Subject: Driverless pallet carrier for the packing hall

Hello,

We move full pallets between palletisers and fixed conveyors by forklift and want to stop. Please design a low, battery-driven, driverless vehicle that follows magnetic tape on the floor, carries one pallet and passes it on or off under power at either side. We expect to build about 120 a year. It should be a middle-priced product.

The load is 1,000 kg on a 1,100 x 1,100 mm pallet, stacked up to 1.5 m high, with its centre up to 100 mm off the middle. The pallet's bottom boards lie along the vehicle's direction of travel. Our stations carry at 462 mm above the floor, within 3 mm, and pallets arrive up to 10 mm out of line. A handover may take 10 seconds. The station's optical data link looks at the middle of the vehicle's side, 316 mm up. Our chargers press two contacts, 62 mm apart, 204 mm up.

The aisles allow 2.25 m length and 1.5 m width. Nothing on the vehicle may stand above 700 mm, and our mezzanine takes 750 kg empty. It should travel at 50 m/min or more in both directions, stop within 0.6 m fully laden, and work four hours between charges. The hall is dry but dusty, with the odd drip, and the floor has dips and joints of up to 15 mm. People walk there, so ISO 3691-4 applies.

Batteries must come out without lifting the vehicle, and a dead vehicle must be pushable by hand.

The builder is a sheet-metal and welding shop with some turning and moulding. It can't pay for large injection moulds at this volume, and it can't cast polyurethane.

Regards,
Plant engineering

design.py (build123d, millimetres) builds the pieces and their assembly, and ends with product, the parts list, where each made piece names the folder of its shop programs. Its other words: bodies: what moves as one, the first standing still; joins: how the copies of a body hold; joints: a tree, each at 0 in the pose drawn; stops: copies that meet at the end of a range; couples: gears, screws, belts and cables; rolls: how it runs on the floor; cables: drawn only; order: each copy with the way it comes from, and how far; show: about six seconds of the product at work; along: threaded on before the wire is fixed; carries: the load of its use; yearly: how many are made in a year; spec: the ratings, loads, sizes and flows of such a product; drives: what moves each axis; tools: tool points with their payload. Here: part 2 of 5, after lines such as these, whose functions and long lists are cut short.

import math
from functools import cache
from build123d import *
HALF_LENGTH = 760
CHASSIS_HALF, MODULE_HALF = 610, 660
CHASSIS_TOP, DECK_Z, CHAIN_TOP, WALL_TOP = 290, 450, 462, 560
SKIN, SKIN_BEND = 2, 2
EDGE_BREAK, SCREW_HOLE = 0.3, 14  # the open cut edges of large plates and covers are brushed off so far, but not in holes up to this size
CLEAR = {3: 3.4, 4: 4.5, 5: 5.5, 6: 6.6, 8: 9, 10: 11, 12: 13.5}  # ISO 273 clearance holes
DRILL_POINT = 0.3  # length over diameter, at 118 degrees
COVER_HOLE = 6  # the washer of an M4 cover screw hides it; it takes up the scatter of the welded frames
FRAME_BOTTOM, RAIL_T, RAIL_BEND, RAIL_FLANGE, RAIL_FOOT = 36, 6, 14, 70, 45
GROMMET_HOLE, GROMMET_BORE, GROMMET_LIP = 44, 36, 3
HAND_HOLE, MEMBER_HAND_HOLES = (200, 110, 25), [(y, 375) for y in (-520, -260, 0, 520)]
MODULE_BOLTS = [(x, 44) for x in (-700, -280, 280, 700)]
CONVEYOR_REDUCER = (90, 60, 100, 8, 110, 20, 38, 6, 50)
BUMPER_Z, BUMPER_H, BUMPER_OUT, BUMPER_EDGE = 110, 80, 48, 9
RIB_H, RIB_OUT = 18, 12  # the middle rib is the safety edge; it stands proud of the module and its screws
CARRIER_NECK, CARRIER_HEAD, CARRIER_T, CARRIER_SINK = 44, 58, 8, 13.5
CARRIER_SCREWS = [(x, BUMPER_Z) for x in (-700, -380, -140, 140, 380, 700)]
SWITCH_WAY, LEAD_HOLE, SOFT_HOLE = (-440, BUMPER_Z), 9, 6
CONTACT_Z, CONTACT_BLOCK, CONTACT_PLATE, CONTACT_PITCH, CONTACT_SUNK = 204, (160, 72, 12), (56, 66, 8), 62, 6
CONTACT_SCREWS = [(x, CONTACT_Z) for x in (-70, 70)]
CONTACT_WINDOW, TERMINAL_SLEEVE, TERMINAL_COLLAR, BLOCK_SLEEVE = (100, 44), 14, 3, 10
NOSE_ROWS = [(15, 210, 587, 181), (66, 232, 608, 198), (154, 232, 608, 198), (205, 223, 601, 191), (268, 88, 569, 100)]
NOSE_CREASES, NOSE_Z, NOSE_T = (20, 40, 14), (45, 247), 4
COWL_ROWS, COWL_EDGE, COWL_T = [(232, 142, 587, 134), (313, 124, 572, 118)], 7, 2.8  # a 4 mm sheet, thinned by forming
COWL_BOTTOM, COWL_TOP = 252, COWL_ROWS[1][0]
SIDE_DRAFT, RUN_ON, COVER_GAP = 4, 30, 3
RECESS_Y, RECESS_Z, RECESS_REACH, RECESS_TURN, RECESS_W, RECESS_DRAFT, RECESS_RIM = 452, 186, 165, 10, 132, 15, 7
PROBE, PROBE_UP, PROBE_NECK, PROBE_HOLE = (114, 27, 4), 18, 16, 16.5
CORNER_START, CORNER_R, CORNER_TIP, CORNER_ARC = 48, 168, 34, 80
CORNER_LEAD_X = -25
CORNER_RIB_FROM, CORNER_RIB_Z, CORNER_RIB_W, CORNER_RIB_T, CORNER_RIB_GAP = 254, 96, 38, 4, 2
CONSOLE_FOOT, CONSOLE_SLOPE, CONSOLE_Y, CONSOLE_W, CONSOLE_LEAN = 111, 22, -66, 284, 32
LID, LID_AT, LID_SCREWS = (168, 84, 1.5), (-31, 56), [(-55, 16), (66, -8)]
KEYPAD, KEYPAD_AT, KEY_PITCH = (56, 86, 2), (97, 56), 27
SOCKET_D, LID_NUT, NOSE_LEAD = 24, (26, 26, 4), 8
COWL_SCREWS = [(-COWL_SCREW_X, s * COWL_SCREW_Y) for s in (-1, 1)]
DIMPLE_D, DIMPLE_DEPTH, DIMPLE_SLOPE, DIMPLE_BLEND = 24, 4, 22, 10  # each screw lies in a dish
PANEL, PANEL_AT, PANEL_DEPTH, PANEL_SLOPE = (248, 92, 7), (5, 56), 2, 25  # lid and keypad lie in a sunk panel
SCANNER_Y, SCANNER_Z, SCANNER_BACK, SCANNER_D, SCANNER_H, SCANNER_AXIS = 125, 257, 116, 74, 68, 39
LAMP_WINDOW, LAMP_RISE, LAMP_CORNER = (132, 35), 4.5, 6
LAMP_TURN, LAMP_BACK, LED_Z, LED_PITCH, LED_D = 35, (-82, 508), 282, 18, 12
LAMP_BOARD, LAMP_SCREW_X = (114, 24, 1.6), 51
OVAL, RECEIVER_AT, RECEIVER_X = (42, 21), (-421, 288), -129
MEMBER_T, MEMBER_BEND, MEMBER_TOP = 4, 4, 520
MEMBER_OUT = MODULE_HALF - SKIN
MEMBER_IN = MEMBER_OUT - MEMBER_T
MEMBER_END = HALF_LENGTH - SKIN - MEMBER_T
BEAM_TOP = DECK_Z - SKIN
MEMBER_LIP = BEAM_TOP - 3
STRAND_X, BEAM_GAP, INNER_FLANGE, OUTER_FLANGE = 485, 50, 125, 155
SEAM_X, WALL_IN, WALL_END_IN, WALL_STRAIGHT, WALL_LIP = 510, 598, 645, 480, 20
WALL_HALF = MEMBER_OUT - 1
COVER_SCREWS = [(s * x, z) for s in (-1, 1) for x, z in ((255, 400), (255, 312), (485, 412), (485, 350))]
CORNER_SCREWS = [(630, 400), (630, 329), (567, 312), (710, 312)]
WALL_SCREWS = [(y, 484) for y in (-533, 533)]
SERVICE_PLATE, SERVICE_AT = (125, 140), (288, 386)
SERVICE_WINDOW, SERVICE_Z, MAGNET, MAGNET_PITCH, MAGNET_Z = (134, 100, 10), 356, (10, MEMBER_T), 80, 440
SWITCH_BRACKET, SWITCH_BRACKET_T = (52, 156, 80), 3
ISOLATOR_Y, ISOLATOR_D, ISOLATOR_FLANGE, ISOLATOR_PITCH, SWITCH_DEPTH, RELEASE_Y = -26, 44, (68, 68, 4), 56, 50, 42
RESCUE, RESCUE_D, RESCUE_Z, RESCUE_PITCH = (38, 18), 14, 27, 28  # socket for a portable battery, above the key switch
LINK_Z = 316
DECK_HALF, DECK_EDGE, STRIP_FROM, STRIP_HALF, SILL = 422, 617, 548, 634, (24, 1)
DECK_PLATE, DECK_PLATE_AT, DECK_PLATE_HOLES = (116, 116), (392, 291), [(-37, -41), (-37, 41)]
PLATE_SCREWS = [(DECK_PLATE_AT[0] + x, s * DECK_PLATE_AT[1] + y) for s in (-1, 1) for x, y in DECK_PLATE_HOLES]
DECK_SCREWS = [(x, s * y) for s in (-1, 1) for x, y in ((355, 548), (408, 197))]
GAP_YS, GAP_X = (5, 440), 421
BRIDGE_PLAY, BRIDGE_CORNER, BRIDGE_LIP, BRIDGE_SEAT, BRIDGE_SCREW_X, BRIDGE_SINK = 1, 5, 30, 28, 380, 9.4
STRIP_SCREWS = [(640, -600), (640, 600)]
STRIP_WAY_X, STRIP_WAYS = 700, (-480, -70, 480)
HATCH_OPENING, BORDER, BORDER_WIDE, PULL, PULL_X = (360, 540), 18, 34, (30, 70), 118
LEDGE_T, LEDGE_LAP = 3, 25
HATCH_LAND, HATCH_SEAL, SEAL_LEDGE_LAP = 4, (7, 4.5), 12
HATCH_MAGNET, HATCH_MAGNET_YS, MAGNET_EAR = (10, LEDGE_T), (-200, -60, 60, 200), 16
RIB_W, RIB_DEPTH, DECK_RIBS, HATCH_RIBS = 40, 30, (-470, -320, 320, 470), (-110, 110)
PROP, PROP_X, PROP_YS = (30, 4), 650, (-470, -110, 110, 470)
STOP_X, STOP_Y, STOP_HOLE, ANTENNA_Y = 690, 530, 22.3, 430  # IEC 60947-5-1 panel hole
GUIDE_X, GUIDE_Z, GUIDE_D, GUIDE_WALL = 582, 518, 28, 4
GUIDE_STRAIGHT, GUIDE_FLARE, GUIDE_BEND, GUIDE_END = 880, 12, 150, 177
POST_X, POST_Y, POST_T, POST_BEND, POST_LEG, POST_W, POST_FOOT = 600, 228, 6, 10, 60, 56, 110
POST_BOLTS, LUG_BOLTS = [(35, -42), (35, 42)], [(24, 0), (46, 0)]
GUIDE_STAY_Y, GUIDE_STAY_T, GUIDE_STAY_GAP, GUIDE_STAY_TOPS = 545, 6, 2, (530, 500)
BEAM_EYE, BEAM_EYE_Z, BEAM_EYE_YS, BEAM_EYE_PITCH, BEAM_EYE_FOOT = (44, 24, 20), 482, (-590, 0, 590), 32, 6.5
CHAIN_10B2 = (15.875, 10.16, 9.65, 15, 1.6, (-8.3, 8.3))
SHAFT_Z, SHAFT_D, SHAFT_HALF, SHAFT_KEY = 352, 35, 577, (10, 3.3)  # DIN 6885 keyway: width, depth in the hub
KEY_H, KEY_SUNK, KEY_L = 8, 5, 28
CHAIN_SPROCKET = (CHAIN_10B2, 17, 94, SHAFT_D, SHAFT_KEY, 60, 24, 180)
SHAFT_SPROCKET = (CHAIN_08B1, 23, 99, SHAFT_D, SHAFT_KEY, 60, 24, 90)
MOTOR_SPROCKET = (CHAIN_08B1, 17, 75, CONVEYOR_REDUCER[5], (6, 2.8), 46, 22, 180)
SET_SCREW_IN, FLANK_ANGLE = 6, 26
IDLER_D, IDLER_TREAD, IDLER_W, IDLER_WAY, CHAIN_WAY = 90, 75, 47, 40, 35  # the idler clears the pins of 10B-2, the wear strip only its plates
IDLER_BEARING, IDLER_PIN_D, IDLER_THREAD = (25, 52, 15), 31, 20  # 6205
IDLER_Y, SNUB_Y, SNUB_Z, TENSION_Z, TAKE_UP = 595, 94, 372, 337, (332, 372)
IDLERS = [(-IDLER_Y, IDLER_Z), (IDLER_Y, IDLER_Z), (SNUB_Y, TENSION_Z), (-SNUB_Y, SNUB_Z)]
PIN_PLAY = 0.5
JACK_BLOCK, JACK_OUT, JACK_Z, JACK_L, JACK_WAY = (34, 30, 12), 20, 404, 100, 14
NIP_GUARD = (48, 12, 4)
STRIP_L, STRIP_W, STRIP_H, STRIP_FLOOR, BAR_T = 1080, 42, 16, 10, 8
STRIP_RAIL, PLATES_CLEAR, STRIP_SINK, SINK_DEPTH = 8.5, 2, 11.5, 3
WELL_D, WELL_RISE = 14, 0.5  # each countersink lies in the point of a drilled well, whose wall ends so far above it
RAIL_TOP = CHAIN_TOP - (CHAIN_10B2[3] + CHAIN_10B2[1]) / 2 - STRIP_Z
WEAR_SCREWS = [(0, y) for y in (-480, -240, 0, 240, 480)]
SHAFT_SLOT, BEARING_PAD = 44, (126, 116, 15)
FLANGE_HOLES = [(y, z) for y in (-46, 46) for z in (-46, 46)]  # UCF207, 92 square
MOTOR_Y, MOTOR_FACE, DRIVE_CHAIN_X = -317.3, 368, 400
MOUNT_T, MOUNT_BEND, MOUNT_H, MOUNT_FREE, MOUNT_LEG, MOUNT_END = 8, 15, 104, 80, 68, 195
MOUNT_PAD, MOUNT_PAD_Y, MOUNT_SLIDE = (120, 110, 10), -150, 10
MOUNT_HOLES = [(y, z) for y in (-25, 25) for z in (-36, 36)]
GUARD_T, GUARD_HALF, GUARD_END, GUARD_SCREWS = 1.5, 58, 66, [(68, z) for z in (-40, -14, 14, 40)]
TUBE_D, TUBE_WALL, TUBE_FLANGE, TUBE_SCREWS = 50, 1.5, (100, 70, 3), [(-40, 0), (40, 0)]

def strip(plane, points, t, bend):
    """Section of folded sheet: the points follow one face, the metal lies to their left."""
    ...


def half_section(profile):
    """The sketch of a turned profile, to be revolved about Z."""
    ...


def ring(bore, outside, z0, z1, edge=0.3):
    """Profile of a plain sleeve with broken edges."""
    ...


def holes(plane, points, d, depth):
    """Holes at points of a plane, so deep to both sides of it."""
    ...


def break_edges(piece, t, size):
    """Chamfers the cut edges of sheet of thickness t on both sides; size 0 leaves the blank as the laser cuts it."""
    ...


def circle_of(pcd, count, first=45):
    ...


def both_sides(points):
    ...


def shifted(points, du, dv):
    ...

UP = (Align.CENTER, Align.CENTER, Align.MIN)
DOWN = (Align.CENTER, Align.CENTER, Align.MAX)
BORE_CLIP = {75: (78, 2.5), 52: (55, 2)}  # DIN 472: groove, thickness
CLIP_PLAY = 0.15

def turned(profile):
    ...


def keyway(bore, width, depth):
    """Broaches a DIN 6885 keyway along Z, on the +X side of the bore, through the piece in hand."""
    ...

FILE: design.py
def carrier_section():
    """The T that the bumper grips; the panel lies at 0, outward is -Y."""
    with BuildSketch(Plane.YZ) as section:
        Rectangle(CARRIER_T, CARRIER_NECK, align=(Align.MAX, Align.CENTER))
        with Locations((-CARRIER_T, 0)):
            Rectangle(CARRIER_T / 2, CARRIER_HEAD, align=(Align.MIN, Align.CENTER))
        fillet(section.vertices(), 0.5)
    return section.sketch


def make_bumper_carrier():
    with BuildPart() as carrier:
        extrude(carrier_section(), HALF_LENGTH - 5, both=True)
        with Locations(Plane.XZ.offset(CARRIER_T)), Locations(*shifted(CARRIER_SCREWS, 0, -BUMPER_Z)):
            CounterSinkHole(CLEAR[6] / 2, CARRIER_SINK / 2, counter_sink_angle=90)
        holes(Plane.XZ, shifted([SWITCH_WAY], 0, -BUMPER_Z), LEAD_HOLE, CARRIER_T)
    return carrier.part


def make_side_bumper():
    """Two hollow rubber beads, and between them the seat of the safety edge."""
    bead = (BUMPER_H - RIB_H) / 2 - 2
    with BuildPart() as bumper:
        with BuildSketch(Plane.YZ) as section:
            with Locations((0, (BUMPER_H - bead) / 2), (0, (bead - BUMPER_H) / 2)):
                Rectangle(BUMPER_OUT, bead, align=(Align.MAX, Align.CENTER))
            fillet(section.vertices().group_by(Axis.X)[0], BUMPER_EDGE)
            Rectangle(BUMPER_OUT - BUMPER_EDGE - 1, BUMPER_H - 2 * bead + 2, align=(Align.MAX, Align.CENTER))
            Rectangle(BUMPER_OUT, RIB_H, align=(Align.MAX, Align.CENTER))
            middle = -(CARRIER_T + BUMPER_OUT) / 2
            with Locations((middle, 25), (middle, -25)):
                RectangleRounded(30, 20, 5, mode=Mode.SUBTRACT)
            with Locations((middle + 2, 0)):
                SlotOverall(22, 10, mode=Mode.SUBTRACT)
        extrude(amount=HALF_LENGTH, both=True)
        extrude(carrier_section(), HALF_LENGTH, both=True, mode=Mode.SUBTRACT)
        holes(Plane.XZ, shifted([SWITCH_WAY], 0, -BUMPER_Z), SOFT_HOLE, BUMPER_OUT)  # lead of the safety edge
    return bumper.part


CONTACT_XS = (-CONTACT_PITCH / 2, CONTACT_PITCH / 2)
CONTACT_CORNER = 4.5
CONTACT_POCKET = (CONTACT_PLATE[0] + 0.8, CONTACT_PLATE[1] + 0.8, CONTACT_CORNER)
TERMINAL_HOLE, BLOCK_HOLE = TERMINAL_SLEEVE + 0.1, BLOCK_SLEEVE + 0.1


def make_contact_block():
    with BuildPart() as block:
        Box(*CONTACT_BLOCK, align=UP)
        with BuildSketch(Plane.XY.offset(CONTACT_BLOCK[2])), Locations(*[(x, 0) for x in CONTACT_XS]):
            RectangleRounded(*CONTACT_POCKET)
        extrude(amount=-CONTACT_SUNK, mode=Mode.SUBTRACT)
        holes(Plane.XY, [(x, 0) for x in CONTACT_XS], TERMINAL_HOLE, CONTACT_BLOCK[2])
        holes(Plane.XY, shifted(CONTACT_SCREWS, 0, -CONTACT_Z), BLOCK_HOLE, CONTACT_BLOCK[2])
    return block.part


def make_contact_plate():
    with BuildPart() as plate:
        with BuildSketch():
            RectangleRounded(*CONTACT_PLATE[:2], CONTACT_CORNER)
        extrude(amount=CONTACT_PLATE[2])
        Hole(6 / 2)  # thread of the terminal screw
    return plate.part


# ================================================================ nose and cowl; origin on the floor under the end plate, -X ahead
def corner_centre(reach, half, radius):
    lean = math.radians(SIDE_DRAFT)
    return radius - reach, half - (radius - (radius - reach) * math.sin(lean)) / math.cos(lean)


def plan(z, reach, half, radius):
    """Outline at one height: a straight front, round corners, and drafted sides that run on past the trimmed edge."""
    cx, cy = corner_centre(reach, half, radius)
    end = math.radians(90 - SIDE_DRAFT)
    on_corner = lambda angle, side: Vector(cx - radius * math.cos(angle), side * (cy + radius * math.sin(angle)), z)
    corner = lambda side: [on_corner(angle, side) for angle in (0, end / 2, end)]
    tail = lambda side: Vector(RUN_ON, side * (half + RUN_ON / math.tan(end)), z)
    left, right = corner(1), corner(-1)[::-1]
    return Wire([Edge.make_line(right[-1], left[0]), Edge.make_three_point_arc(*left), Edge.make_line(left[-1], tail(1)),
                 Edge.make_line(tail(1), tail(-1)), Edge.make_line(tail(-1), right[0]), Edge.make_three_point_arc(*right)])


def crease(edges, z):
    return [e for e in edges if abs(e.bounding_box().min.Z - z) + abs(e.bounding_box().max.Z - z) < 0.02 and e.center().X < RUN_ON - 1]


def recess_plane(side):
    """The back wall of a sensor recess, from the middle of its lower edge."""
    turn = math.radians(RECESS_TURN)
    return Plane((-RECESS_REACH, side * RECESS_Y, RECESS_Z), x_dir=(-side * math.sin(turn), -math.cos(turn), 0), z_dir=(-math.cos(turn), side * math.sin(turn), 0))


@cache
def nose_body(inset=0):
    """The solid nose, or with an inset the room inside it."""
    draft = math.radians(RECESS_DRAFT)
    with BuildPart() as skin:
        add(Solid.make_loft([plan(*row) for row in NOSE_ROWS], ruled=True))
        for row, radius in zip(NOSE_ROWS[1:], NOSE_CREASES):
            fillet(crease(skin.edges(), row[0]), radius)
        if inset:
            offset(amount=-inset, kind=Kind.ARC)
    with BuildPart() as scoop:
        for out in (-inset, 90):
            grow = out * math.tan(draft) + inset / math.cos(draft)
            with BuildSketch(recess_plane(1).offset(out)), Locations((0, 35)):
                RectangleRounded(RECESS_W + 2 * grow, 70 + 2 * grow, 10 + grow)
        loft(ruled=True)
    with BuildPart() as body:
        add(skin.part)
        add(scoop.part, mode=Mode.SUBTRACT)
        fillet(new_edges(skin.part, scoop.part, combined=body.part).sort_by(SortBy.LENGTH, reverse=True), RECESS_RIM - inset)
        split(bisect_by=Plane.XZ, keep=Keep.BOTTOM)
        mirror(about=Plane.XZ)
    return body.part


def trim_box(z0, z1):
    """Trims the cover in hand at the back, below and above."""
    with Locations((-COVER_GAP, 0, z0)):
        Box(HALF_LENGTH, 2 * MODULE_HALF, z1 - z0, align=(Align.MAX, Align.CENTER, Align.MIN), mode=Mode.INTERSECT)


def make_nose():
    outside, inside = nose_body(), nose_body(NOSE_T)
    with BuildPart() as nose:
        add(outside)
        trim_box(*NOSE_Z)
        add(inside, mode=Mode.SUBTRACT)
        for side in (-1, 1):
            holes(recess_plane(side), [(0, PROBE_UP)], PROBE_HOLE, 2 * NOSE_T)
        holes(Plane.YZ.offset(-NOSE_ROWS[1][1]), [(0, BUMPER_Z)], NOSE_LEAD, 2 * NOSE_T)  # leads of the safety edges
        holes(Plane.XZ, [(CORNER_LEAD_X, BUMPER_Z)], NOSE_LEAD, MODULE_HALF)
    return nose.part


SLOPE = math.radians(CONSOLE_SLOPE)
CONSOLE = Plane((-CONSOLE_FOOT, CONSOLE_Y, COWL_TOP), x_dir=(0, -1, 0), z_dir=(-math.sin(SLOPE), 0, math.cos(SLOPE)))
PANEL_FLOOR = CONSOLE.offset(-PANEL_DEPTH)


@cache
def cowl_skin(inset=0):
    with BuildPart() as skin:
        add(Solid.make_loft([plan(*row) for row in COWL_ROWS], ruled=True))
        fillet(crease(skin.edges(), COWL_TOP), COWL_EDGE)
        if inset:
            offset(amount=-inset, kind=Kind.ARC)
    return skin.part


def flare(slope, rise, inset):
    """How far the sloping wall of a dish lies outside the edge of its floor, so high above that; with an inset, on the back of the sheet."""
    return rise / math.tan(math.radians(slope)) + inset * math.tan(math.radians(slope / 2))


@cache
def cowl_body(inset=0):
    """The solid cowl with its console and dishes, or with an inset the room inside it."""
    skin, lean, depth = cowl_skin(inset), math.radians(CONSOLE_LEAN), 70
    half = CONSOLE_W / 2 - inset * (1 / math.cos(lean) - math.tan(lean))
    with BuildPart() as console:
        with BuildSketch(Plane(CONSOLE.origin, x_dir=CONSOLE.x_dir, z_dir=-CONSOLE.y_dir).offset(2)) as section:
            foot = half + (depth - inset) * math.tan(lean)
            Polygon((-foot, -depth), (foot, -depth), (half, -inset), (-half, -inset), align=None)
            fillet(section.vertices().group_by(Axis.Y)[-1], COWL_EDGE - inset)
        extrude(amount=-170)
        with Locations((RUN_ON - 5, 0, COWL_TOP - 10)):
            Box(HALF_LENGTH, 2 * MODULE_HALF, 100, align=(Align.MAX, Align.CENTER, Align.MIN), mode=Mode.INTERSECT)
        for rise in (0, PANEL_DEPTH + 1):
            grow = flare(PANEL_SLOPE, rise, inset)
            with BuildSketch(PANEL_FLOOR.offset(rise - inset)), Locations(PANEL_AT):
                RectangleRounded(PANEL[0] + 2 * grow, PANEL[1] + 2 * grow, PANEL[2] + grow)
        loft(ruled=True, mode=Mode.SUBTRACT)
    floor, rim = (DIMPLE_D / 2 + flare(DIMPLE_SLOPE, rise, inset) for rise in (0, DIMPLE_DEPTH))
    with BuildPart() as body:
        add(skin)
        with Locations(Plane.XY.offset(COWL_TOP - inset)), Locations(*COWL_SCREWS):
            Cone(floor, rim, DIMPLE_DEPTH, align=DOWN, mode=Mode.SUBTRACT)
        for radius, blend in ((floor, DIMPLE_BLEND + inset), (rim, DIMPLE_BLEND - inset)):
            fillet([e for e in body.edges().filter_by(GeomType.CIRCLE) if e.is_closed and abs(e.radius - radius) < 0.01], blend)
        add(console.part)
    return body.part


def lamp_plane(side):
    """The back of a lamp housing, where its board lies; the light leaves along its normal."""
    turn = math.radians(LAMP_TURN)
    return Plane((LAMP_BACK[0], side * LAMP_BACK[1], LED_Z), x_dir=(-side * math.sin(turn), -math.cos(turn), 0), z_dir=(-math.cos(turn), side * math.sin(turn), 0))


def lamp_window(side, grow=0):
    with BuildSketch(lamp_plane(side)) as window, Locations((0, LAMP_RISE)):
        RectangleRounded(LAMP_WINDOW[0] + 2 * grow, LAMP_WINDOW[1] + 2 * grow, LAMP_CORNER + grow)
    return window.sketch


NOTCH_W, NOTCH_BACK = SCANNER_D + 4, SCANNER_BACK - 2
KEYPAD_HOLE = 16


def make_cowl():
    outside, inside = cowl_body(), cowl_body(COWL_T)
    windows = [lamp_window(side) for side in (-1, 1)]
    with BuildPart() as cowl:
        add(outside)
        trim_box(COWL_BOTTOM, DECK_Z)
        add(inside, mode=Mode.SUBTRACT)
        for window in windows:
            extrude(window, 60, mode=Mode.SUBTRACT)
        with BuildSketch(Plane.YZ.offset(-NOTCH_BACK)):
            with Locations(RECEIVER_AT):
                SlotOverall(*OVAL)
            with Locations((SCANNER_Y, COWL_TOP)):
                Rectangle(NOTCH_W, 160)
        extrude(amount=-50, mode=Mode.SUBTRACT)
        holes(Plane.XY.offset(COWL_TOP - DIMPLE_DEPTH), COWL_SCREWS, COVER_HOLE, 2 * COWL_T)
        holes(PANEL_FLOOR, [LID_AT], SOCKET_D, 2 * COWL_T)
        holes(PANEL_FLOOR, [KEYPAD_AT], KEYPAD_HOLE, 2 * COWL_T)
        holes(PANEL_FLOOR, shifted(LID_SCREWS, *LID_AT), CLEAR[4], 2 * COWL_T)
    return cowl.part


def make_lid_nut():
    """Bonded behind the console."""
    with BuildPart() as plate:
        with BuildSketch():
            RectangleRounded(*LID_NUT[:2], 4)
        extrude(amount=-LID_NUT[2])
        Hole(4 / 2)
    return plate.part


def make_console_lid():
    """Covers the socket for the hand pendant."""
    with BuildPart() as lid:
        with BuildSketch():
            RectangleRounded(*LID[:2], 8)
        extrude(amount=LID[2])
        holes(Plane.XY, LID_SCREWS, CLEAR[4], LID[2])
    return lid.part


LED_XS = [LED_PITCH * k for k in range(-2, 3)]
LENS_BAR, LENS_ROOM, LENS_TIP = (4 * LED_PITCH + 18, 17, 2), 6, 26


@cache
def make_left_lamp_housing():
    """Fills the window flush with the cowl; its rim is bonded behind it."""
    outside, inside, floor, back = cowl_skin(), cowl_skin(COWL_T + 0.2), cowl_skin(COWL_T + 2), lamp_plane(1)
    plug, pocket, rim = lamp_window(1, -0.5), lamp_window(1, 1), lamp_window(1, 3)
    with BuildPart() as face:
        extrude(plug, 60)
        add(outside, mode=Mode.INTERSECT)
    with BuildPart() as room:
        extrude(pocket, 60)
        add(floor, mode=Mode.INTERSECT)
        with Locations(back.offset(LENS_ROOM)), Locations(*[(x, 0) for x in LED_XS]):
            Cylinder(LED_D / 2 + 2, 40, align=UP, mode=Mode.SUBTRACT)
        with Locations(back), Locations(*both_sides([(LAMP_SCREW_X, 0)])):
            Cylinder(4, 40, align=UP, mode=Mode.SUBTRACT)
    with BuildPart() as housing:
        extrude(rim, 60)
        add(inside, mode=Mode.INTERSECT)
        add(face.part)
        add(room.part, mode=Mode.SUBTRACT)
        holes(back, [(x, 0) for x in LED_XS], LED_D + 0.5, 40)
        holes(back, both_sides([(LAMP_SCREW_X, 0)]), 2.3, 10)
    return housing.part


def make_right_lamp_housing():
    left = make_left_lamp_housing()
    with BuildPart() as housing:
        mirror(left, about=Plane.XZ)
    return housing.part


def make_lamp_lens():
    """Five hollow domes on a bar; their tips follow the corner of the cowl."""
    wall = LENS_BAR[2]
    with BuildPart() as lens:
        with BuildSketch():
            RectangleRounded(*LENS_BAR[:2], 2)
        extrude(amount=-wall)
        for x in LED_XS:
            tip = LENS_TIP - round(x * x / 250, 1)
            with Locations((x, 0)):
                Cone(LED_D / 2, LED_D / 2 - 0.4, tip, align=UP)
            fillet(lens.edges().filter_by(GeomType.CIRCLE).sort_by_distance((x, 0, tip))[0], 3)
            with Locations((x, 0, -wall)):
                Cone(LED_D / 2 - wall, LED_D / 2 - wall - 0.4, tip, align=UP, mode=Mode.SUBTRACT)
    return lens.part


def make_lamp_board():
    with BuildPart() as board:
        with BuildSketch():
            RectangleRounded(*LAMP_BOARD[:2], 2)
        extrude(amount=LAMP_BOARD[2])
        holes(Plane.XY, both_sides([(LAMP_SCREW_X, 0)]), 3.2, LAMP_BOARD[2])
    return board.part


BAND = NOSE_ROWS[1][1:]
BAND_CENTRE = corner_centre(*BAND)
TIP = math.radians(CORNER_TIP)
TIP_PLANE = Plane((*BAND_CENTRE, 0), x_dir=(math.sin(TIP), math.cos(TIP), 0), z_dir=(-math.cos(TIP), math.sin(TIP), 0))


BUMPER_Y = CHASSIS_HALF + SKIN + BUMPER_OUT
CORNER_AXIS = Axis((-CORNER_START, BUMPER_Y + RIB_OUT - CORNER_R, 0), (0, 0, 1))


def corner_moulding():
    """Carries the side bumper and its safety edge round the corner until it runs out on the nose. Origin at its mid height."""
    with BuildPart() as bumper:
        with BuildSketch(Plane.YZ.offset(-CORNER_START)) as section:
            with Locations((BUMPER_Y, 0)):
                Rectangle(60, BUMPER_H, align=(Align.MAX, Align.CENTER))
            fillet(section.vertices().group_by(Axis.X)[-1], BUMPER_EDGE)
        revolve(axis=CORNER_AXIS, revolution_arc=90)
        extrude(section.sketch, CORNER_START - COVER_GAP, dir=(1, 0, 0))
        extrude(Face(plan(0, *BAND)), BUMPER_H, both=True, mode=Mode.SUBTRACT)
        with BuildSketch(TIP_PLANE):
            RectangleRounded(400, BUMPER_H + 4, 36, align=(Align.MIN, Align.CENTER))
        extrude(amount=400, mode=Mode.INTERSECT)
    return bumper.part


def make_corner_bumper():
    moulding = corner_moulding()
    with BuildPart() as bumper:
        add(moulding)
        holes(Plane.XZ, [(CORNER_LEAD_X, 0)], SOFT_HOLE, BUMPER_Y)  # lead of the safety edge
    return bumper.part


def corner_area(inset, start):
    """What lies so far inside a corner of the nose, ahead of the end plate and beyond a distance from the middle."""
    with BuildSketch() as area:
        add(Face(plan(0, *(size - inset for size in BAND))))
        with Locations((0, start)):
            Rectangle(HALF_LENGTH, HALF_LENGTH, align=(Align.MAX, Align.MIN), mode=Mode.INTERSECT)
        fillet(area.vertices().group_by(Axis.Y)[0].sort_by(Axis.X)[0], 10)
    return area.sketch


def make_corner_rib(edge=EDGE_BREAK):
    """Welded on the end plate to either side of a caster's swing, it takes a blow on the corner bumper into the frame."""
    inset = NOSE_T + CORNER_RIB_GAP
    with BuildPart() as bow:
        extrude(corner_area(inset, CORNER_RIB_FROM), CORNER_RIB_T / 2, both=True)
        extrude(corner_area(inset + CORNER_RIB_W, CORNER_RIB_FROM + CORNER_RIB_W), CORNER_RIB_T, both=True, mode=Mode.SUBTRACT)
        break_edges(bow, CORNER_RIB_T, edge)
    return bow.part


# ================================================================ module frame
MEMBER_BOLTS = [(x, y + MEMBER_OUT - CHASSIS_HALF) for x, y in MODULE_BOLTS]
MEMBER_FLANGE = MEMBER_OUT - CHASSIS_HALF + RAIL_FLANGE
LINK_SCREWS = [(-42, 40), (42, 40)]


def make_side_member():
    with BuildPart() as member:
        extrude(strip(Plane.YZ, [(0, MEMBER_LIP), (0, CHASSIS_TOP), (MEMBER_FLANGE, CHASSIS_TOP)], MEMBER_T, MEMBER_BEND), MEMBER_END, both=True)
        with Locations((0, 0, CHASSIS_TOP)):
            Box(OVAL[0] + 14, 44, 2 * (LINK_Z - CHASSIS_TOP) + OVAL[1] + 10, mode=Mode.SUBTRACT)  # the optical link looks through
        holes(Plane.XZ, COVER_SCREWS + both_sides(CORNER_SCREWS), 4, MEMBER_T)
        holes(Plane.XY.offset(CHASSIS_TOP), MEMBER_BOLTS, CLEAR[12], MEMBER_T)
        holes(Plane.XY.offset(CHASSIS_TOP), LINK_SCREWS, 4, MEMBER_T)
    return member.part


BEAM_EYE_SCREWS = [(y + s * BEAM_EYE_PITCH / 2, BEAM_EYE_Z) for y in BEAM_EYE_YS for s in (-1, 1)]
MAGNETS = [(SERVICE_AT[0] + s * MAGNET_PITCH / 2, MAGNET_Z) for s in (-1, 1)]


def make_end_member():
    with BuildPart() as member:
        with BuildSketch(Plane.YZ):
            with Locations((0, CHASSIS_TOP)):
                RectangleRounded(2 * MEMBER_OUT - 1, MEMBER_TOP - CHASSIS_TOP, 3, align=(Align.CENTER, Align.MIN))
            with Locations(*MEMBER_HAND_HOLES):
                RectangleRounded(*HAND_HOLE, mode=Mode.SUBTRACT)
            with Locations((SERVICE_AT[0], SERVICE_Z)):
                RectangleRounded(*SERVICE_WINDOW, mode=Mode.SUBTRACT)
        extrude(amount=MEMBER_T)
        holes(Plane.YZ, MAGNETS, MAGNET[0] + 0.2, MEMBER_T)
        holes(Plane.YZ, WALL_SCREWS, 4, MEMBER_T)
        holes(Plane.YZ, BEAM_EYE_SCREWS, 3, MEMBER_T)
    return member.part


ISOLATOR_SCREWS = [(ISOLATOR_Y, s * ISOLATOR_PITCH / 2) for s in (-1, 1)]
RESCUE_SCREWS = [(RELEASE_Y + s * RESCUE_PITCH / 2, RESCUE_Z) for s in (-1, 1)]


def make_switch_bracket():
    """Welded behind the window of an end member; origin on the face that carries the switches."""
    depth, width, height = SWITCH_BRACKET
    t = SWITCH_BRACKET_T
    with BuildPart() as bracket:
        extrude(strip(Plane.XY, [(-depth, -width / 2), (t, -width / 2), (t, width / 2), (-depth, width / 2)], t, t), height / 2, both=True)
        holes(Plane.YZ, [(ISOLATOR_Y, 0)], ISOLATOR_D + 0.5, t)
        holes(Plane.YZ, [(RELEASE_Y, 0)], STOP_HOLE, t)
        holes(Plane.YZ, [(RELEASE_Y, RESCUE_Z)], RESCUE_D + 0.5, t)
        holes(Plane.YZ, ISOLATOR_SCREWS + RESCUE_SCREWS, 4, t)
    return bracket.part


CHEEK_BOTTOM = CHASSIS_TOP + MEMBER_T
INNER_CHEEK_X, OUTER_CHEEK_X = STRAND_X - BEAM_GAP / 2, STRAND_X + BEAM_GAP / 2
FLANGE_EDGE, GAP_MIDDLE, GAP_L = INNER_CHEEK_X - INNER_FLANGE, sum(GAP_YS) / 2, GAP_YS[1] - GAP_YS[0]
BRIDGE_SCREWS = [(BRIDGE_SCREW_X, GAP_MIDDLE + s * (GAP_L - BRIDGE_SEAT) / 2) for s in (-1, 1)]
POST_SCREWS = [(POST_X + x, s * POST_Y + y) for s in (-1, 1) for x, y in POST_BOLTS]


def cheek(flange, hand, pin_hole, slot):
    """One wall of a chain beam: the chain runs at -X, the flange carries the deck. The take-up slot, and above it the way for the key, are at hand * Y."""
    with BuildPart() as wall:
        extrude(strip(Plane.XZ, [(flange, BEAM_TOP), (0, BEAM_TOP), (0, CHEEK_BOTTOM)], MEMBER_T, MEMBER_BEND), MEMBER_IN, both=True)
        chamfer(wall.edges().filter_by(Axis.X).group_by(Axis.Z)[0], 8)
        with BuildSketch(Plane.YZ):
            with Locations((0, CHEEK_BOTTOM)):
                SlotCenterToCenter(2 * (SHAFT_Z - CHEEK_BOTTOM), SHAFT_SLOT, rotation=90)
            with Locations((hand * SNUB_Y, sum(TAKE_UP) / 2)):
                SlotCenterToCenter(TAKE_UP[1] - TAKE_UP[0], slot, rotation=90)
        extrude(amount=MEMBER_T, mode=Mode.SUBTRACT)
        holes(Plane.YZ, IDLERS[:2] + [(-hand * SNUB_Y, SNUB_Z)], pin_hole, MEMBER_T)
        holes(Plane.XY.offset(BEAM_TOP), [(MEMBER_T + JACK_OUT, hand * SNUB_Y)], JACK_WAY, MEMBER_T)
    return wall.part

def make_inner_cheek():
    """The fixed idler pins are screwed to this cheek alone."""
    blank = cheek(INNER_FLANGE, -1, CLEAR[10], IDLER_BEARING[0] + PIN_PLAY)
    with BuildPart() as wall:
        add(blank)
        holes(Plane.XY.offset(BEAM_TOP), [(INNER_CHEEK_X - x, y) for x, y in DECK_SCREWS + PLATE_SCREWS], 4, MEMBER_T)
        holes(Plane.YZ, shifted(TUBE_SCREWS, 0, SHAFT_Z), 5, MEMBER_T)
        with BuildSketch(Plane.XY.offset(BEAM_TOP)), Locations((INNER_CHEEK_X - GAP_X, -GAP_MIDDLE)):
            RectangleRounded(INNER_FLANGE, GAP_L, BRIDGE_CORNER, align=(Align.MIN, Align.CENTER))
        extrude(amount=-MEMBER_T, mode=Mode.SUBTRACT)
    return wall.part


def make_deck_bridge():
    """Lies flush in the gap of the flange and carries the deck there. Origin on the floor, in the middle of the vehicle."""
    sheet, top = GAP_X - BRIDGE_PLAY - FLANGE_EDGE, Plane.XY.offset(BEAM_TOP)
    with BuildPart() as bridge:
        with BuildSketch(top), Locations((FLANGE_EDGE + 2 * MEMBER_T + 2, GAP_MIDDLE)):
            RectangleRounded(sheet - 2 * MEMBER_T - 2, GAP_L - 2 * BRIDGE_PLAY, BRIDGE_CORNER, align=(Align.MIN, Align.CENTER))
        extrude(amount=-MEMBER_T)
        lip = [(GAP_X - BRIDGE_SEAT, BEAM_TOP), (FLANGE_EDGE, BEAM_TOP), (FLANGE_EDGE, BEAM_TOP - BRIDGE_LIP)]
        extrude(strip(Plane.XZ.offset(-GAP_MIDDLE), lip, MEMBER_T, MEMBER_BEND), GAP_L / 2 - BRIDGE_SEAT - 2, both=True)
        holes(top, [(x, y) for x, y in DECK_SCREWS + PLATE_SCREWS if GAP_YS[0] < y < GAP_YS[1]], 4, MEMBER_T)
        with Locations(top), Locations(*BRIDGE_SCREWS):
            CounterSinkHole(CLEAR[4] / 2, BRIDGE_SINK / 2, counter_sink_angle=90)
    return bridge.part


def make_bridge_ledge():
    """Welded under the flange at either end of the gap; origin on that end, the gap at +Y."""
    with BuildPart() as ledge:
        with BuildSketch():
            RectangleRounded(2 * (GAP_X - BRIDGE_SCREW_X), 2 * BRIDGE_SEAT, BRIDGE_CORNER)
        extrude(amount=-MEMBER_T)
        holes(Plane.XY, [(0, BRIDGE_SEAT / 2)], 4, MEMBER_T)
    return ledge.part


def make_outer_cheek(edge=EDGE_BREAK):
    """The idler pins go in through this cheek and float in it, so the welded gap may scatter."""
    blank = cheek(OUTER_FLANGE, 1, IDLER_PIN_D + PIN_PLAY, IDLER_PIN_D + PIN_PLAY)
    with BuildPart() as wall:
        add(blank)
        holes(Plane.XY.offset(BEAM_TOP), shifted(STRIP_SCREWS, -OUTER_CHEEK_X, 0), 4, MEMBER_T)
        holes(Plane.XY.offset(BEAM_TOP), shifted(POST_SCREWS, -OUTER_CHEEK_X, 0), CLEAR[8], MEMBER_T)
        break_edges(wall, MEMBER_T, edge)
    return wall.part


def make_chain_bar():
    with BuildPart() as bar:
        Box(BEAM_GAP, STRIP_L, BAR_T, align=DOWN)
        holes(Plane.XY, WEAR_SCREWS, 5, BAR_T)
    return bar.part


def make_bearing_pad():
    with BuildPart() as pad:
        with BuildSketch():
            RectangleRounded(*BEARING_PAD[:2], 5)
            with Locations((0, -BEARING_PAD[1] / 2)):
                SlotCenterToCenter(BEARING_PAD[1], SHAFT_SLOT, rotation=90, mode=Mode.SUBTRACT)
        extrude(amount=BEARING_PAD[2])
        holes(Plane.XY, FLANGE_HOLES, 12, BEARING_PAD[2])
    return pad.part


def make_mount_pad():
    """Spreads the pull of the drive chain into the cheek."""
    with BuildPart() as pad:
        with BuildSketch():
            RectangleRounded(*MOUNT_PAD[:2], 5)
        extrude(amount=-MOUNT_PAD[2])
        holes(Plane.XY, MOUNT_HOLES, 8, MOUNT_PAD[2])
    return pad.part


def make_nip_guard():
    """Closes the gap in which the chain runs down past the side member."""
    with BuildPart() as guard:
        with BuildSketch() as outline:
            Rectangle(*NIP_GUARD[:2], align=(Align.CENTER, Align.MAX))
            fillet(outline.vertices().group_by(Axis.Y)[0], 2)
        extrude(amount=-NIP_GUARD[2])
    return guard.part


def make_jack_block():
    """A jack screw hangs in it between its head and a lock nut, and lifts one end of the take-up pin. The welded end is at -X."""
    with BuildPart() as block:
        with BuildSketch() as outline:
            with Locations((-JACK_OUT, 0)):
                Rectangle(*JACK_BLOCK[:2], align=(Align.MIN, Align.CENTER))
            fillet(outline.vertices().group_by(Axis.X)[-1], 6)
        extrude(amount=JACK_BLOCK[2])
        Hole(CLEAR[8] / 2)
    return block.part


# ================================================================ conveyor
def wear_profile():
    """Chain guide for ISO 606 10B-2."""
    with BuildPart() as bar:
        with BuildSketch(Plane.XZ):
            Rectangle(STRIP_W, STRIP_H, align=(Align.CENTER, Align.MIN))
            with Locations((0, STRIP_FLOOR)):
                Rectangle(CHAIN_WAY, STRIP_H, align=(Align.CENTER, Align.MIN), mode=Mode.SUBTRACT)
            with Locations(*[(row, 0) for row in CHAIN_10B2[5]]):
                Rectangle(STRIP_RAIL, RAIL_TOP, align=(Align.CENTER, Align.MIN))
        extrude(amount=STRIP_L / 2, both=True)
    return bar.part


def make_wear_strip():
    """Its ends are mitred, to lead the rollers on."""
    bar, seat = wear_profile(), Plane.XY.offset(STRIP_FLOOR - SINK_DEPTH)
    well = turned([(0, WELL_RISE - DRILL_POINT * WELL_D), (WELL_D / 2, WELL_RISE), (WELL_D / 2, STRIP_H), (0, STRIP_H)])
    with BuildPart() as guide:
        add(bar)
        with BuildSketch(Plane.YZ):
            Trapezoid(STRIP_L, STRIP_H, 45, align=(Align.CENTER, Align.MIN))
        extrude(amount=STRIP_W, both=True, mode=Mode.INTERSECT)
        with Locations(seat), Locations(*WEAR_SCREWS):
            CounterSinkHole(CLEAR[5] / 2, STRIP_SINK / 2, counter_sink_angle=90)
            add(well, mode=Mode.SUBTRACT)
    return guide.part


# The outer ring turns, so it is pressed in (N7); the inner ring slides on (g6), and on a fixed pin the screw clamps it through the spacer.
IDLER_SEAT, IDLER_HALF = IDLER_BEARING[1] / 2 - 0.012, IDLER_BEARING[2] / 2
IDLER_GROOVE = (IDLER_HALF, IDLER_HALF + BORE_CLIP[52][1] + CLIP_PLAY)
IDLER = [(IDLER_SEAT - 3, -IDLER_W / 2, 0.5), (IDLER_D / 2, -IDLER_W / 2, 1), (IDLER_D / 2, -IDLER_WAY / 2), (IDLER_TREAD / 2, -IDLER_WAY / 2), (IDLER_TREAD / 2, IDLER_WAY / 2),
         (IDLER_D / 2, IDLER_WAY / 2), (IDLER_D / 2, IDLER_W / 2, 1), (IDLER_SEAT, IDLER_W / 2, 1), (IDLER_SEAT, IDLER_GROOVE[1]), (BORE_CLIP[52][0] / 2, IDLER_GROOVE[1]),
         (BORE_CLIP[52][0] / 2, IDLER_GROOVE[0]), (IDLER_SEAT, IDLER_GROOVE[0]), (IDLER_SEAT, -IDLER_HALF), (IDLER_SEAT - 3, -IDLER_HALF)]
IDLER_JOURNAL, IDLER_PIN_END = IDLER_BEARING[0] / 2 - 0.007, BEAM_GAP / 2 - 0.5
IDLER_PIN_HEAD, JACK_SPAN = BEAM_GAP / 2 + MEMBER_T + 3, BEAM_GAP / 2 + MEMBER_T + JACK_OUT
IDLER_PIN = [(4.25, -IDLER_PIN_HEAD), (IDLER_PIN_D / 2, -IDLER_PIN_HEAD, 1), (IDLER_PIN_D / 2, -IDLER_HALF), (IDLER_JOURNAL, -IDLER_HALF), (IDLER_JOURNAL, IDLER_PIN_END, 1), (5, IDLER_PIN_END),
             (5, BEAM_GAP / 2 - IDLER_THREAD), (4.25, BEAM_GAP / 2 - IDLER_THREAD)]
TAKE_UP_END = JACK_SPAN + 12
TAKE_UP_PIN = [(0, -TAKE_UP_END), (IDLER_PIN_D / 2, -TAKE_UP_END, 1), (IDLER_PIN_D / 2, -IDLER_HALF), (IDLER_JOURNAL, -IDLER_HALF), (IDLER_JOURNAL, TAKE_UP_END, 1), (0, TAKE_UP_END)]
IDLER_SPACER = ring(IDLER_BEARING[0] + 0.2, IDLER_PIN_D, IDLER_HALF, BEAM_GAP / 2, 0.5)
SHAFT = [(0, -SHAFT_HALF), (SHAFT_D / 2 - 0.025, -SHAFT_HALF, 0.4), (SHAFT_D / 2 - 0.025, SHAFT_HALF, 0.4), (0, SHAFT_HALF)]
KEYS_AT = (-STRAND_X - 9, DRIVE_CHAIN_X - 10, STRAND_X + 9)


def make_idler():
    return turned(IDLER)


def make_idler_pin():
    return turned(IDLER_PIN)


def make_tension_pin():
    """Slides in the slots of both cheeks; a jack screw runs through each end."""
    with BuildPart() as pin:
        revolve(half_section(TAKE_UP_PIN), Axis.Z)
        holes(Plane.XZ, [(0, -JACK_SPAN), (0, JACK_SPAN)], 8, IDLER_PIN_D)
    return pin.part


def make_idler_spacer():
    return turned(IDLER_SPACER)


def make_conveyor_shaft():
    """The keyways lie in one line, so both strands run in phase."""
    with BuildPart() as shaft:
        revolve(half_section(SHAFT), Axis.Z)
        with BuildSketch(Plane.YZ.offset(SHAFT_D / 2 - KEY_SUNK)), Locations(*[(0, z) for z in KEYS_AT]):
            SlotOverall(KEY_L, SHAFT_KEY[0], rotation=90)
        extrude(amount=KEY_SUNK, mode=Mode.SUBTRACT)
    return shaft.part


def pitch_radius(spec):
    return spec[0][0] / 2 / math.sin(math.pi / spec[1])


def seat_radius(chain):
    return round(0.505 * chain[1] + 0.069 * chain[1] ** (1 / 3), 2)  # ISO 606


def tooth_rows(chain):
    half = round(0.93 * chain[2], 1) / 2  # ISO 606
    return [(row - half, row + half) for row in chain[5]]


def sprocket_blank(spec):
    chain, _, tip, bore, _, hub, hub_end, _ = spec
    rows, root = tooth_rows(chain), round(pitch_radius(spec) - chain[3] / 2 - 1.2)
    between = [p for (_, a), (b, _) in zip(rows, rows[1:]) for p in ((tip / 2, a), (root, a), (root, b), (tip / 2, b))]
    return [(bore / 2, rows[0][0], 0.5), (tip / 2, rows[0][0], 1), *between, (tip / 2, rows[-1][1], 1), (hub / 2, rows[-1][1]), (hub / 2, hub_end, 0.5), (bore / 2, hub_end, 0.5)]


def sprocket(spec):
    chain, teeth, _, bore, key, hub, hub_end, phase = spec
    seat, flank = seat_radius(chain), math.radians(FLANK_ANGLE)
    foot = (-seat * math.sin(flank), seat * math.cos(flank))
    mouth = (foot[0] + chain[1] * math.cos(flank), foot[1] + chain[1] * math.sin(flank))
    with BuildSketch() as gap:
        with BuildLine():
            ThreePointArc(foot, (-seat, 0), (foot[0], -foot[1]))
            Polyline((foot[0], -foot[1]), (mouth[0], -mouth[1]), mouth, foot)
        make_face()
    with BuildPart() as wheel:
        revolve(half_section(sprocket_blank(spec)), Axis.Z)
        with BuildSketch(), PolarLocations(pitch_radius(spec), teeth, phase):
            add(gap.sketch)
        extrude(amount=hub_end, both=True, mode=Mode.SUBTRACT)
        keyway(bore, *key)
        holes(Plane.YZ.offset(hub / 2), [(0, hub_end - SET_SCREW_IN)], 6, hub / 2)
    return wheel.part


def make_chain_sprocket():
    return sprocket(CHAIN_SPROCKET)


def make_shaft_sprocket():
    return sprocket(SHAFT_SPROCKET)


def make_motor_sprocket():
    return sprocket(MOTOR_SPROCKET)


CHEEK_DEPTH = INNER_CHEEK_X - MEMBER_T - MOTOR_FACE
MOUNT_DEPTH = CHEEK_DEPTH - MOUNT_PAD[2]
MOUNT_SCREWS = shifted(MOUNT_HOLES, MOUNT_PAD_Y, 0)


def make_motor_mount():
    """Origin on the reducer's face and axis. The slots in its foot tension the drive chain."""
    foot = MOUNT_DEPTH - MOUNT_T
    with BuildPart() as mount:
        extrude(strip(Plane.XY, [(0, MOUNT_FREE), (0, -MOUNT_LEG - MOUNT_T), (foot, -MOUNT_LEG - MOUNT_T), (foot, -MOUNT_END)], MOUNT_T, MOUNT_BEND), MOUNT_H / 2, both=True)
        holes(Plane.YZ, [(0, 0)], CONVEYOR_REDUCER[1] + 0.5, MOUNT_T)
        holes(Plane.YZ, circle_of(CONVEYOR_REDUCER[2], 4), CLEAR[8], MOUNT_T)
        holes(Plane.YZ, GUARD_SCREWS, 5, MOUNT_T)
        with BuildSketch(Plane.YZ.offset(foot)), Locations(*MOUNT_SCREWS):
            SlotCenterToCenter(MOUNT_SLIDE, CLEAR[8])
        extrude(amount=MOUNT_T, mode=Mode.SUBTRACT)
    return mount.part


def guard_half(return_leg):
    """The lower half of the box round the drive chain; the mount and the cheek close it. It slides with the mount, so the shaft guard enters by a slot. Same origin as the mount."""
    start, end, far = MOUNT_FREE - 24, GUARD_END - MOTOR_Y, CHEEK_DEPTH - 3
    outside = [(-GUARD_T, -0.5), (-GUARD_T, -GUARD_HALF), (far, -GUARD_HALF)] + [(far, -SHAFT_SLOT / 2)] * return_leg
    with BuildPart() as guard:
        extrude(strip(Plane.XZ.offset(-start), outside, GUARD_T, GUARD_T), start - end + 4)
        extrude(strip(Plane.XY.offset(6 - GUARD_HALF), [(far - 4, end), (-GUARD_T, end), (-GUARD_T, end - 10)], GUARD_T, GUARD_T), GUARD_HALF - 6.5)
        with Locations((4, start, -GUARD_HALF)):
            Box(far - 10, start + MOUNT_LEG, GUARD_T, align=(Align.MIN, Align.MAX, Align.MIN))
        with BuildSketch(Plane.YZ), Locations((-MOTOR_Y, 0)):
            SlotCenterToCenter(MOUNT_SLIDE, TUBE_D + 1)
        extrude(amount=-GUARD_T, mode=Mode.SUBTRACT)
        holes(Plane.YZ, GUARD_SCREWS[:2], CLEAR[5], GUARD_T)
    return guard.part


def make_lower_guard():
    """Its return leg covers the slot by which the shaft enters the cheek."""
    return guard_half(True)


def make_upper_guard():
    half = guard_half(False)
    with BuildPart() as guard:
        mirror(half, about=Plane.XY)
    return guard.part


TUBE_FROM = MEMBER_T - INNER_CHEEK_X
TUBE_L = MOTOR_FACE + 2 - TUBE_FROM


def make_shaft_guard():
    """A fixed tube round the shaft keeps hands and leads off it; its free end lies in the guard of the drive chain."""
    with BuildPart() as tube:
        Cylinder(TUBE_D / 2, TUBE_L)
        Hole(TUBE_D / 2 - TUBE_WALL)
    return tube.part


def make_guard_flange():
    with BuildPart() as flange:
        with BuildSketch():
            RectangleRounded(*TUBE_FLANGE[:2], 10)
        extrude(amount=TUBE_FLANGE[2])
        Hole(TUBE_D / 2 + 0.2)
        holes(Plane.XY, TUBE_SCREWS, CLEAR[5], TUBE_FLANGE[2])
    return flange.part


# ================================================================ module covers
def make_side_cover(edge=EDGE_BREAK):
    top = DECK_Z - SKIN - SKIN_BEND
    with BuildPart() as cover:
        with BuildSketch(Plane.XZ):
            with Locations((0, CHASSIS_TOP)):
                Rectangle(2 * SEAM_X - 3, DECK_Z - CHASSIS_TOP, align=(Align.CENTER, Align.MIN))
            with Locations((0, top - SKIN)):
                Rectangle(2 * (DECK_HALF + SKIN), 20, align=(Align.CENTER, Align.MIN), mode=Mode.SUBTRACT)
            with Locations((0, LINK_Z)):
                SlotOverall(*OVAL, mode=Mode.SUBTRACT)
        extrude(amount=-SKIN)
        extrude(strip(Plane.YZ, [(MODULE_HALF - DECK_EDGE - 1, DECK_Z), (0, DECK_Z), (0, top - 10)], SKIN, SKIN_BEND), DECK_HALF, both=True)
        holes(Plane.XZ, COVER_SCREWS, COVER_HOLE, SKIN)
        break_edges(cover, SKIN, edge)
    return cover.part


def make_corner_plate():
    """Screwed to the side member on its own, whatever the width of the welded frame."""
    with BuildPart() as plate:
        with BuildSketch(Plane.XZ) as outline:
            Polygon((SEAM_X + 1.5, CHASSIS_TOP), (HALF_LENGTH, CHASSIS_TOP), (HALF_LENGTH, WALL_TOP), (WALL_END_IN, WALL_TOP), (WALL_END_IN, DECK_Z), (SEAM_X + 1.5, DECK_Z), align=None)
            fillet(outline.vertices().sort_by_distance((HALF_LENGTH, WALL_TOP))[0], SKIN + SKIN_BEND)
        extrude(amount=SKIN / 2, both=True)
        holes(Plane.XZ, CORNER_SCREWS, COVER_HOLE, SKIN)
    return plate.part


def make_end_wall(edge=EDGE_BREAK):
    """Origin under its outer face; the top reaches in along +X, and its lip follows the flare of the guide."""
    deep, ends, bend = HALF_LENGTH - WALL_IN, HALF_LENGTH - WALL_END_IN, SKIN + SKIN_BEND
    lip = [Vector(ends - bend, -WALL_HALF), Vector(deep - bend, -WALL_STRAIGHT), Vector(deep - bend, WALL_STRAIGHT), Vector(ends - bend, WALL_HALF)]
    with BuildPart() as wall:
        extrude(strip(Plane.XZ, [(20, WALL_TOP), (0, WALL_TOP), (0, CHASSIS_TOP)], SKIN, SKIN_BEND), WALL_HALF, both=True)
        with BuildSketch(Plane.XY.offset(WALL_TOP)):
            Polygon((10, -WALL_HALF), *[(p.X, p.Y) for p in lip], (10, WALL_HALF), align=None)
        extrude(amount=-SKIN)
        with BuildSketch(Plane.YZ), Locations(SERVICE_AT):
            RectangleRounded(*SERVICE_PLATE, 5)
        extrude(amount=SKIN, mode=Mode.SUBTRACT)
        top = Plane.XY.offset(WALL_TOP)
        holes(Plane.YZ, WALL_SCREWS, COVER_HOLE, SKIN)
        holes(top, [(HALF_LENGTH - STOP_X, s * STOP_Y) for s in (-1, 1)], STOP_HOLE, SKIN)
        holes(top, [(HALF_LENGTH - STOP_X, ANTENNA_Y)], 16.5, SKIN)
        break_edges(wall, SKIN, edge)
        for a, b in zip(lip, lip[1:]):
            way = (b - a).normalized()
            across = Plane(a + way * 3, x_dir=(way.Y, -way.X, 0), z_dir=-way)
            extrude(strip(across, [(bend, WALL_TOP - WALL_LIP), (bend, WALL_TOP), (-2, WALL_TOP)], SKIN, SKIN_BEND), (b - a).length - 6, dir=way)
        if edge:
            chamfer(wall.edges().filter_by_position(Axis.Z, WALL_TOP - WALL_LIP - 1, WALL_TOP - WALL_LIP + 1).filter_by(lambda line: line.length > WALL_LIP), edge)
    return wall.part


def make_service_plate():
    """Lies flush in the end wall. Magnets hold its top; pressed at its foot, it tips out and bares the switches."""
    with BuildPart() as plate:
        with BuildSketch():
            RectangleRounded(SERVICE_PLATE[0] - 1.5, SERVICE_PLATE[1] - 1.5, 4)
        extrude(amount=SKIN)
    return plate.part


def make_wall_prop():
    """Welded under the top of the end wall, it stands on the deck strip."""
    with BuildPart() as prop:
        with BuildSketch(Plane.XZ):
            RectangleRounded(PROP[0], WALL_TOP - SKIN - DECK_Z, 2, align=(Align.CENTER, Align.MIN))
        extrude(amount=PROP[1] / 2, both=True)
    return prop.part


DECK_SPAN = 2 * (FLANGE_EDGE - 5)


def rib(length):
    """A channel, spot welded under a sheet by its web."""
    half = RIB_W / 2
    with BuildPart() as channel:
        extrude(strip(Plane.YZ, [(half, -RIB_DEPTH), (half, 0), (-half, 0), (-half, -RIB_DEPTH)], SKIN, SKIN_BEND), length / 2, both=True)
    return channel.part


def make_deck_rib():
    return rib(DECK_SPAN)


def make_deck(edge=EDGE_BREAK):
    with BuildPart() as deck:
        extrude(strip(Plane.YZ, [(DECK_EDGE, -24), (DECK_EDGE, 0), (-DECK_EDGE, 0), (-DECK_EDGE, -24)], SKIN, SKIN_BEND), DECK_SPAN / 2, both=True)
        Box(2 * DECK_HALF, 2 * (DECK_EDGE - 3 * SKIN), SKIN, align=DOWN)
        with BuildSketch():
            RectangleRounded(*HATCH_OPENING, 2)
        extrude(amount=-SKIN, mode=Mode.SUBTRACT)
        holes(Plane.XY, both_sides(DECK_SCREWS + PLATE_SCREWS), COVER_HOLE, SKIN)
        break_edges(deck, SKIN, edge)
    return deck.part


def make_deck_plate():
    """Lies on the deck and reaches over the flange to the chain."""
    with BuildPart() as plate:
        with BuildSketch():
            RectangleRounded(*DECK_PLATE, 4)
        extrude(amount=SKIN)
        holes(Plane.XY, DECK_PLATE_HOLES, CLEAR[4], SKIN)
    return plate.part


def make_deck_strip(edge=EDGE_BREAK):
    with BuildPart() as sheet:
        with BuildSketch():
            with Locations((STRIP_FROM, 0)):
                RectangleRounded(MEMBER_END - 2 - STRIP_FROM, 2 * STRIP_HALF, 2, align=(Align.MIN, Align.CENTER))
            with Locations((MEMBER_END, -GUIDE_STAY_Y), (MEMBER_END, GUIDE_STAY_Y)):
                RectangleRounded(2 * (MEMBER_END - GUIDE_STAY_X + 5), GUIDE_STAY_T + 10, 4, mode=Mode.SUBTRACT)
        extrude(amount=-SKIN)
        holes(Plane.XY, STRIP_SCREWS, COVER_HOLE, SKIN)
        holes(Plane.XY, POST_SCREWS, CLEAR[8], SKIN)
        holes(Plane.XY, [(STRIP_WAY_X, y) for y in STRIP_WAYS], GROMMET_HOLE, SKIN)
        break_edges(sheet, SKIN, edge)
    return sheet.part


def make_sill(edge=EDGE_BREAK):
    with BuildPart() as sill:
        with BuildSketch():
            RectangleRounded(2 * DECK_HALF, SILL[0], 2)
        extrude(amount=SILL[1])
        break_edges(sill, SILL[1], edge)
    return sill.part


HATCH = (HATCH_OPENING[0] - BORDER - BORDER_WIDE, HATCH_OPENING[1] - 2 * BORDER)
HATCH_X = (BORDER - BORDER_WIDE) / 2
LEDGE_OPENING = [size - 2 * HATCH_LAND for size in HATCH]
SEAL_OPENING = [size - 2 * HATCH_SEAL[0] - 1 for size in LEDGE_OPENING]
HATCH_MAGNETS = [(s * (SEAL_OPENING[0] / 2 - HATCH_MAGNET[0] / 2 - 1), y) for s in (-1, 1) for y in HATCH_MAGNET_YS]


def make_hatch_ledge():
    """Spot welded under the deck."""
    half = HATCH_OPENING[0] / 2 + LEDGE_LAP
    with BuildPart() as ledge:
        extrude(strip(Plane.XZ, [(half, -RIB_DEPTH), (half, 0), (-half, 0), (-half, -RIB_DEPTH)], LEDGE_T, LEDGE_T), HATCH_OPENING[1] / 2 + LEDGE_LAP, both=True)
        with BuildSketch(), Locations((HATCH_X, 0)):
            RectangleRounded(*LEDGE_OPENING, 12)
        extrude(amount=-LEDGE_T, mode=Mode.SUBTRACT)
    return ledge.part


def make_seal_ledge():
    """Spot welded under the hatch ledge, with sealer in the lap; its ears carry the magnets."""
    with BuildPart() as ledge:
        with BuildSketch():
            RectangleRounded(*[size + 2 * SEAL_LEDGE_LAP for size in LEDGE_OPENING], 12)
            RectangleRounded(*SEAL_OPENING, 4, mode=Mode.SUBTRACT)
            with Locations(*HATCH_MAGNETS):
                SlotCenterToCenter(MAGNET_EAR / 2, MAGNET_EAR)
        extrude(amount=-LEDGE_T)
    return ledge.part


def make_hatch_rib():
    return rib(HATCH[0] - 30)


def make_hatch_border(edge=EDGE_BREAK):
    with BuildPart() as border:
        with BuildSketch():
            RectangleRounded(HATCH_OPENING[0] - 1, HATCH_OPENING[1] - 1, 2)
            with Locations((HATCH_X, 0)):
                RectangleRounded(*HATCH, 2, mode=Mode.SUBTRACT)
        extrude(amount=-SKIN)
        break_edges(border, SKIN, edge)
    return border.part


def make_hatch(edge=EDGE_BREAK):
    with BuildPart() as hatch:
        with BuildSketch():
            with Locations((HATCH_X, 0)):
                RectangleRounded(HATCH[0] - 1.5, HATCH[1] - 1.5, 2)
            with Locations((PULL_X, 0)):
                RectangleRounded(*PULL, 3, mode=Mode.SUBTRACT)
        extrude(amount=-SKIN)
        break_edges(hatch, SKIN, edge)
    return hatch.part


FLARE = math.radians(GUIDE_FLARE)
GUIDE_TIP = (GUIDE_BEND * (1 - math.cos(FLARE)) + GUIDE_END * math.sin(FLARE), GUIDE_STRAIGHT / 2 + GUIDE_BEND * math.sin(FLARE) + GUIDE_END * math.cos(FLARE))


def make_guide():
    """Straight along Y; both ends flare toward +X to lead the pallet in."""
    with BuildPart() as guide:
        with BuildLine() as path:
            straight = Line((0, -GUIDE_STRAIGHT / 2), (0, GUIDE_STRAIGHT / 2))
            for end, side in ((straight @ 0, -1), (straight @ 1, 1)):
                bend = JernArc(end, (0, side), GUIDE_BEND, -side * GUIDE_FLARE)
                PolarLine(bend @ 1, GUIDE_END, direction=bend % 1)
        line = path.wire()
        with BuildSketch(Plane(line @ 0, z_dir=line % 0)):
            Circle(GUIDE_D / 2)
            Circle(GUIDE_D / 2 - GUIDE_WALL, mode=Mode.SUBTRACT)
        sweep(path=line)
    return guide.part


FLARE_BACK = GUIDE_X + GUIDE_TIP[0] + GUIDE_D / 2 / math.cos(FLARE) - (GUIDE_TIP[1] - GUIDE_STAY_Y - GUIDE_STAY_T / 2) * math.tan(FLARE)
GUIDE_STAY_X = round(FLARE_BACK + GUIDE_STAY_GAP)


def make_guide_stay():
    """Welded on the outer cheek and the end member, just behind a flare: the tube lands on it long before it yields."""
    with BuildPart() as stay:
        with BuildSketch(Plane.XZ) as outline:
            Polygon((GUIDE_STAY_X, BEAM_TOP), (MEMBER_END, BEAM_TOP), (MEMBER_END, GUIDE_STAY_TOPS[1]), (GUIDE_STAY_X, GUIDE_STAY_TOPS[0]), align=None)
            fillet(outline.vertices().sort_by(Axis.Y)[-1], 4)
        extrude(amount=GUIDE_STAY_T / 2, both=True)
    return stay.part
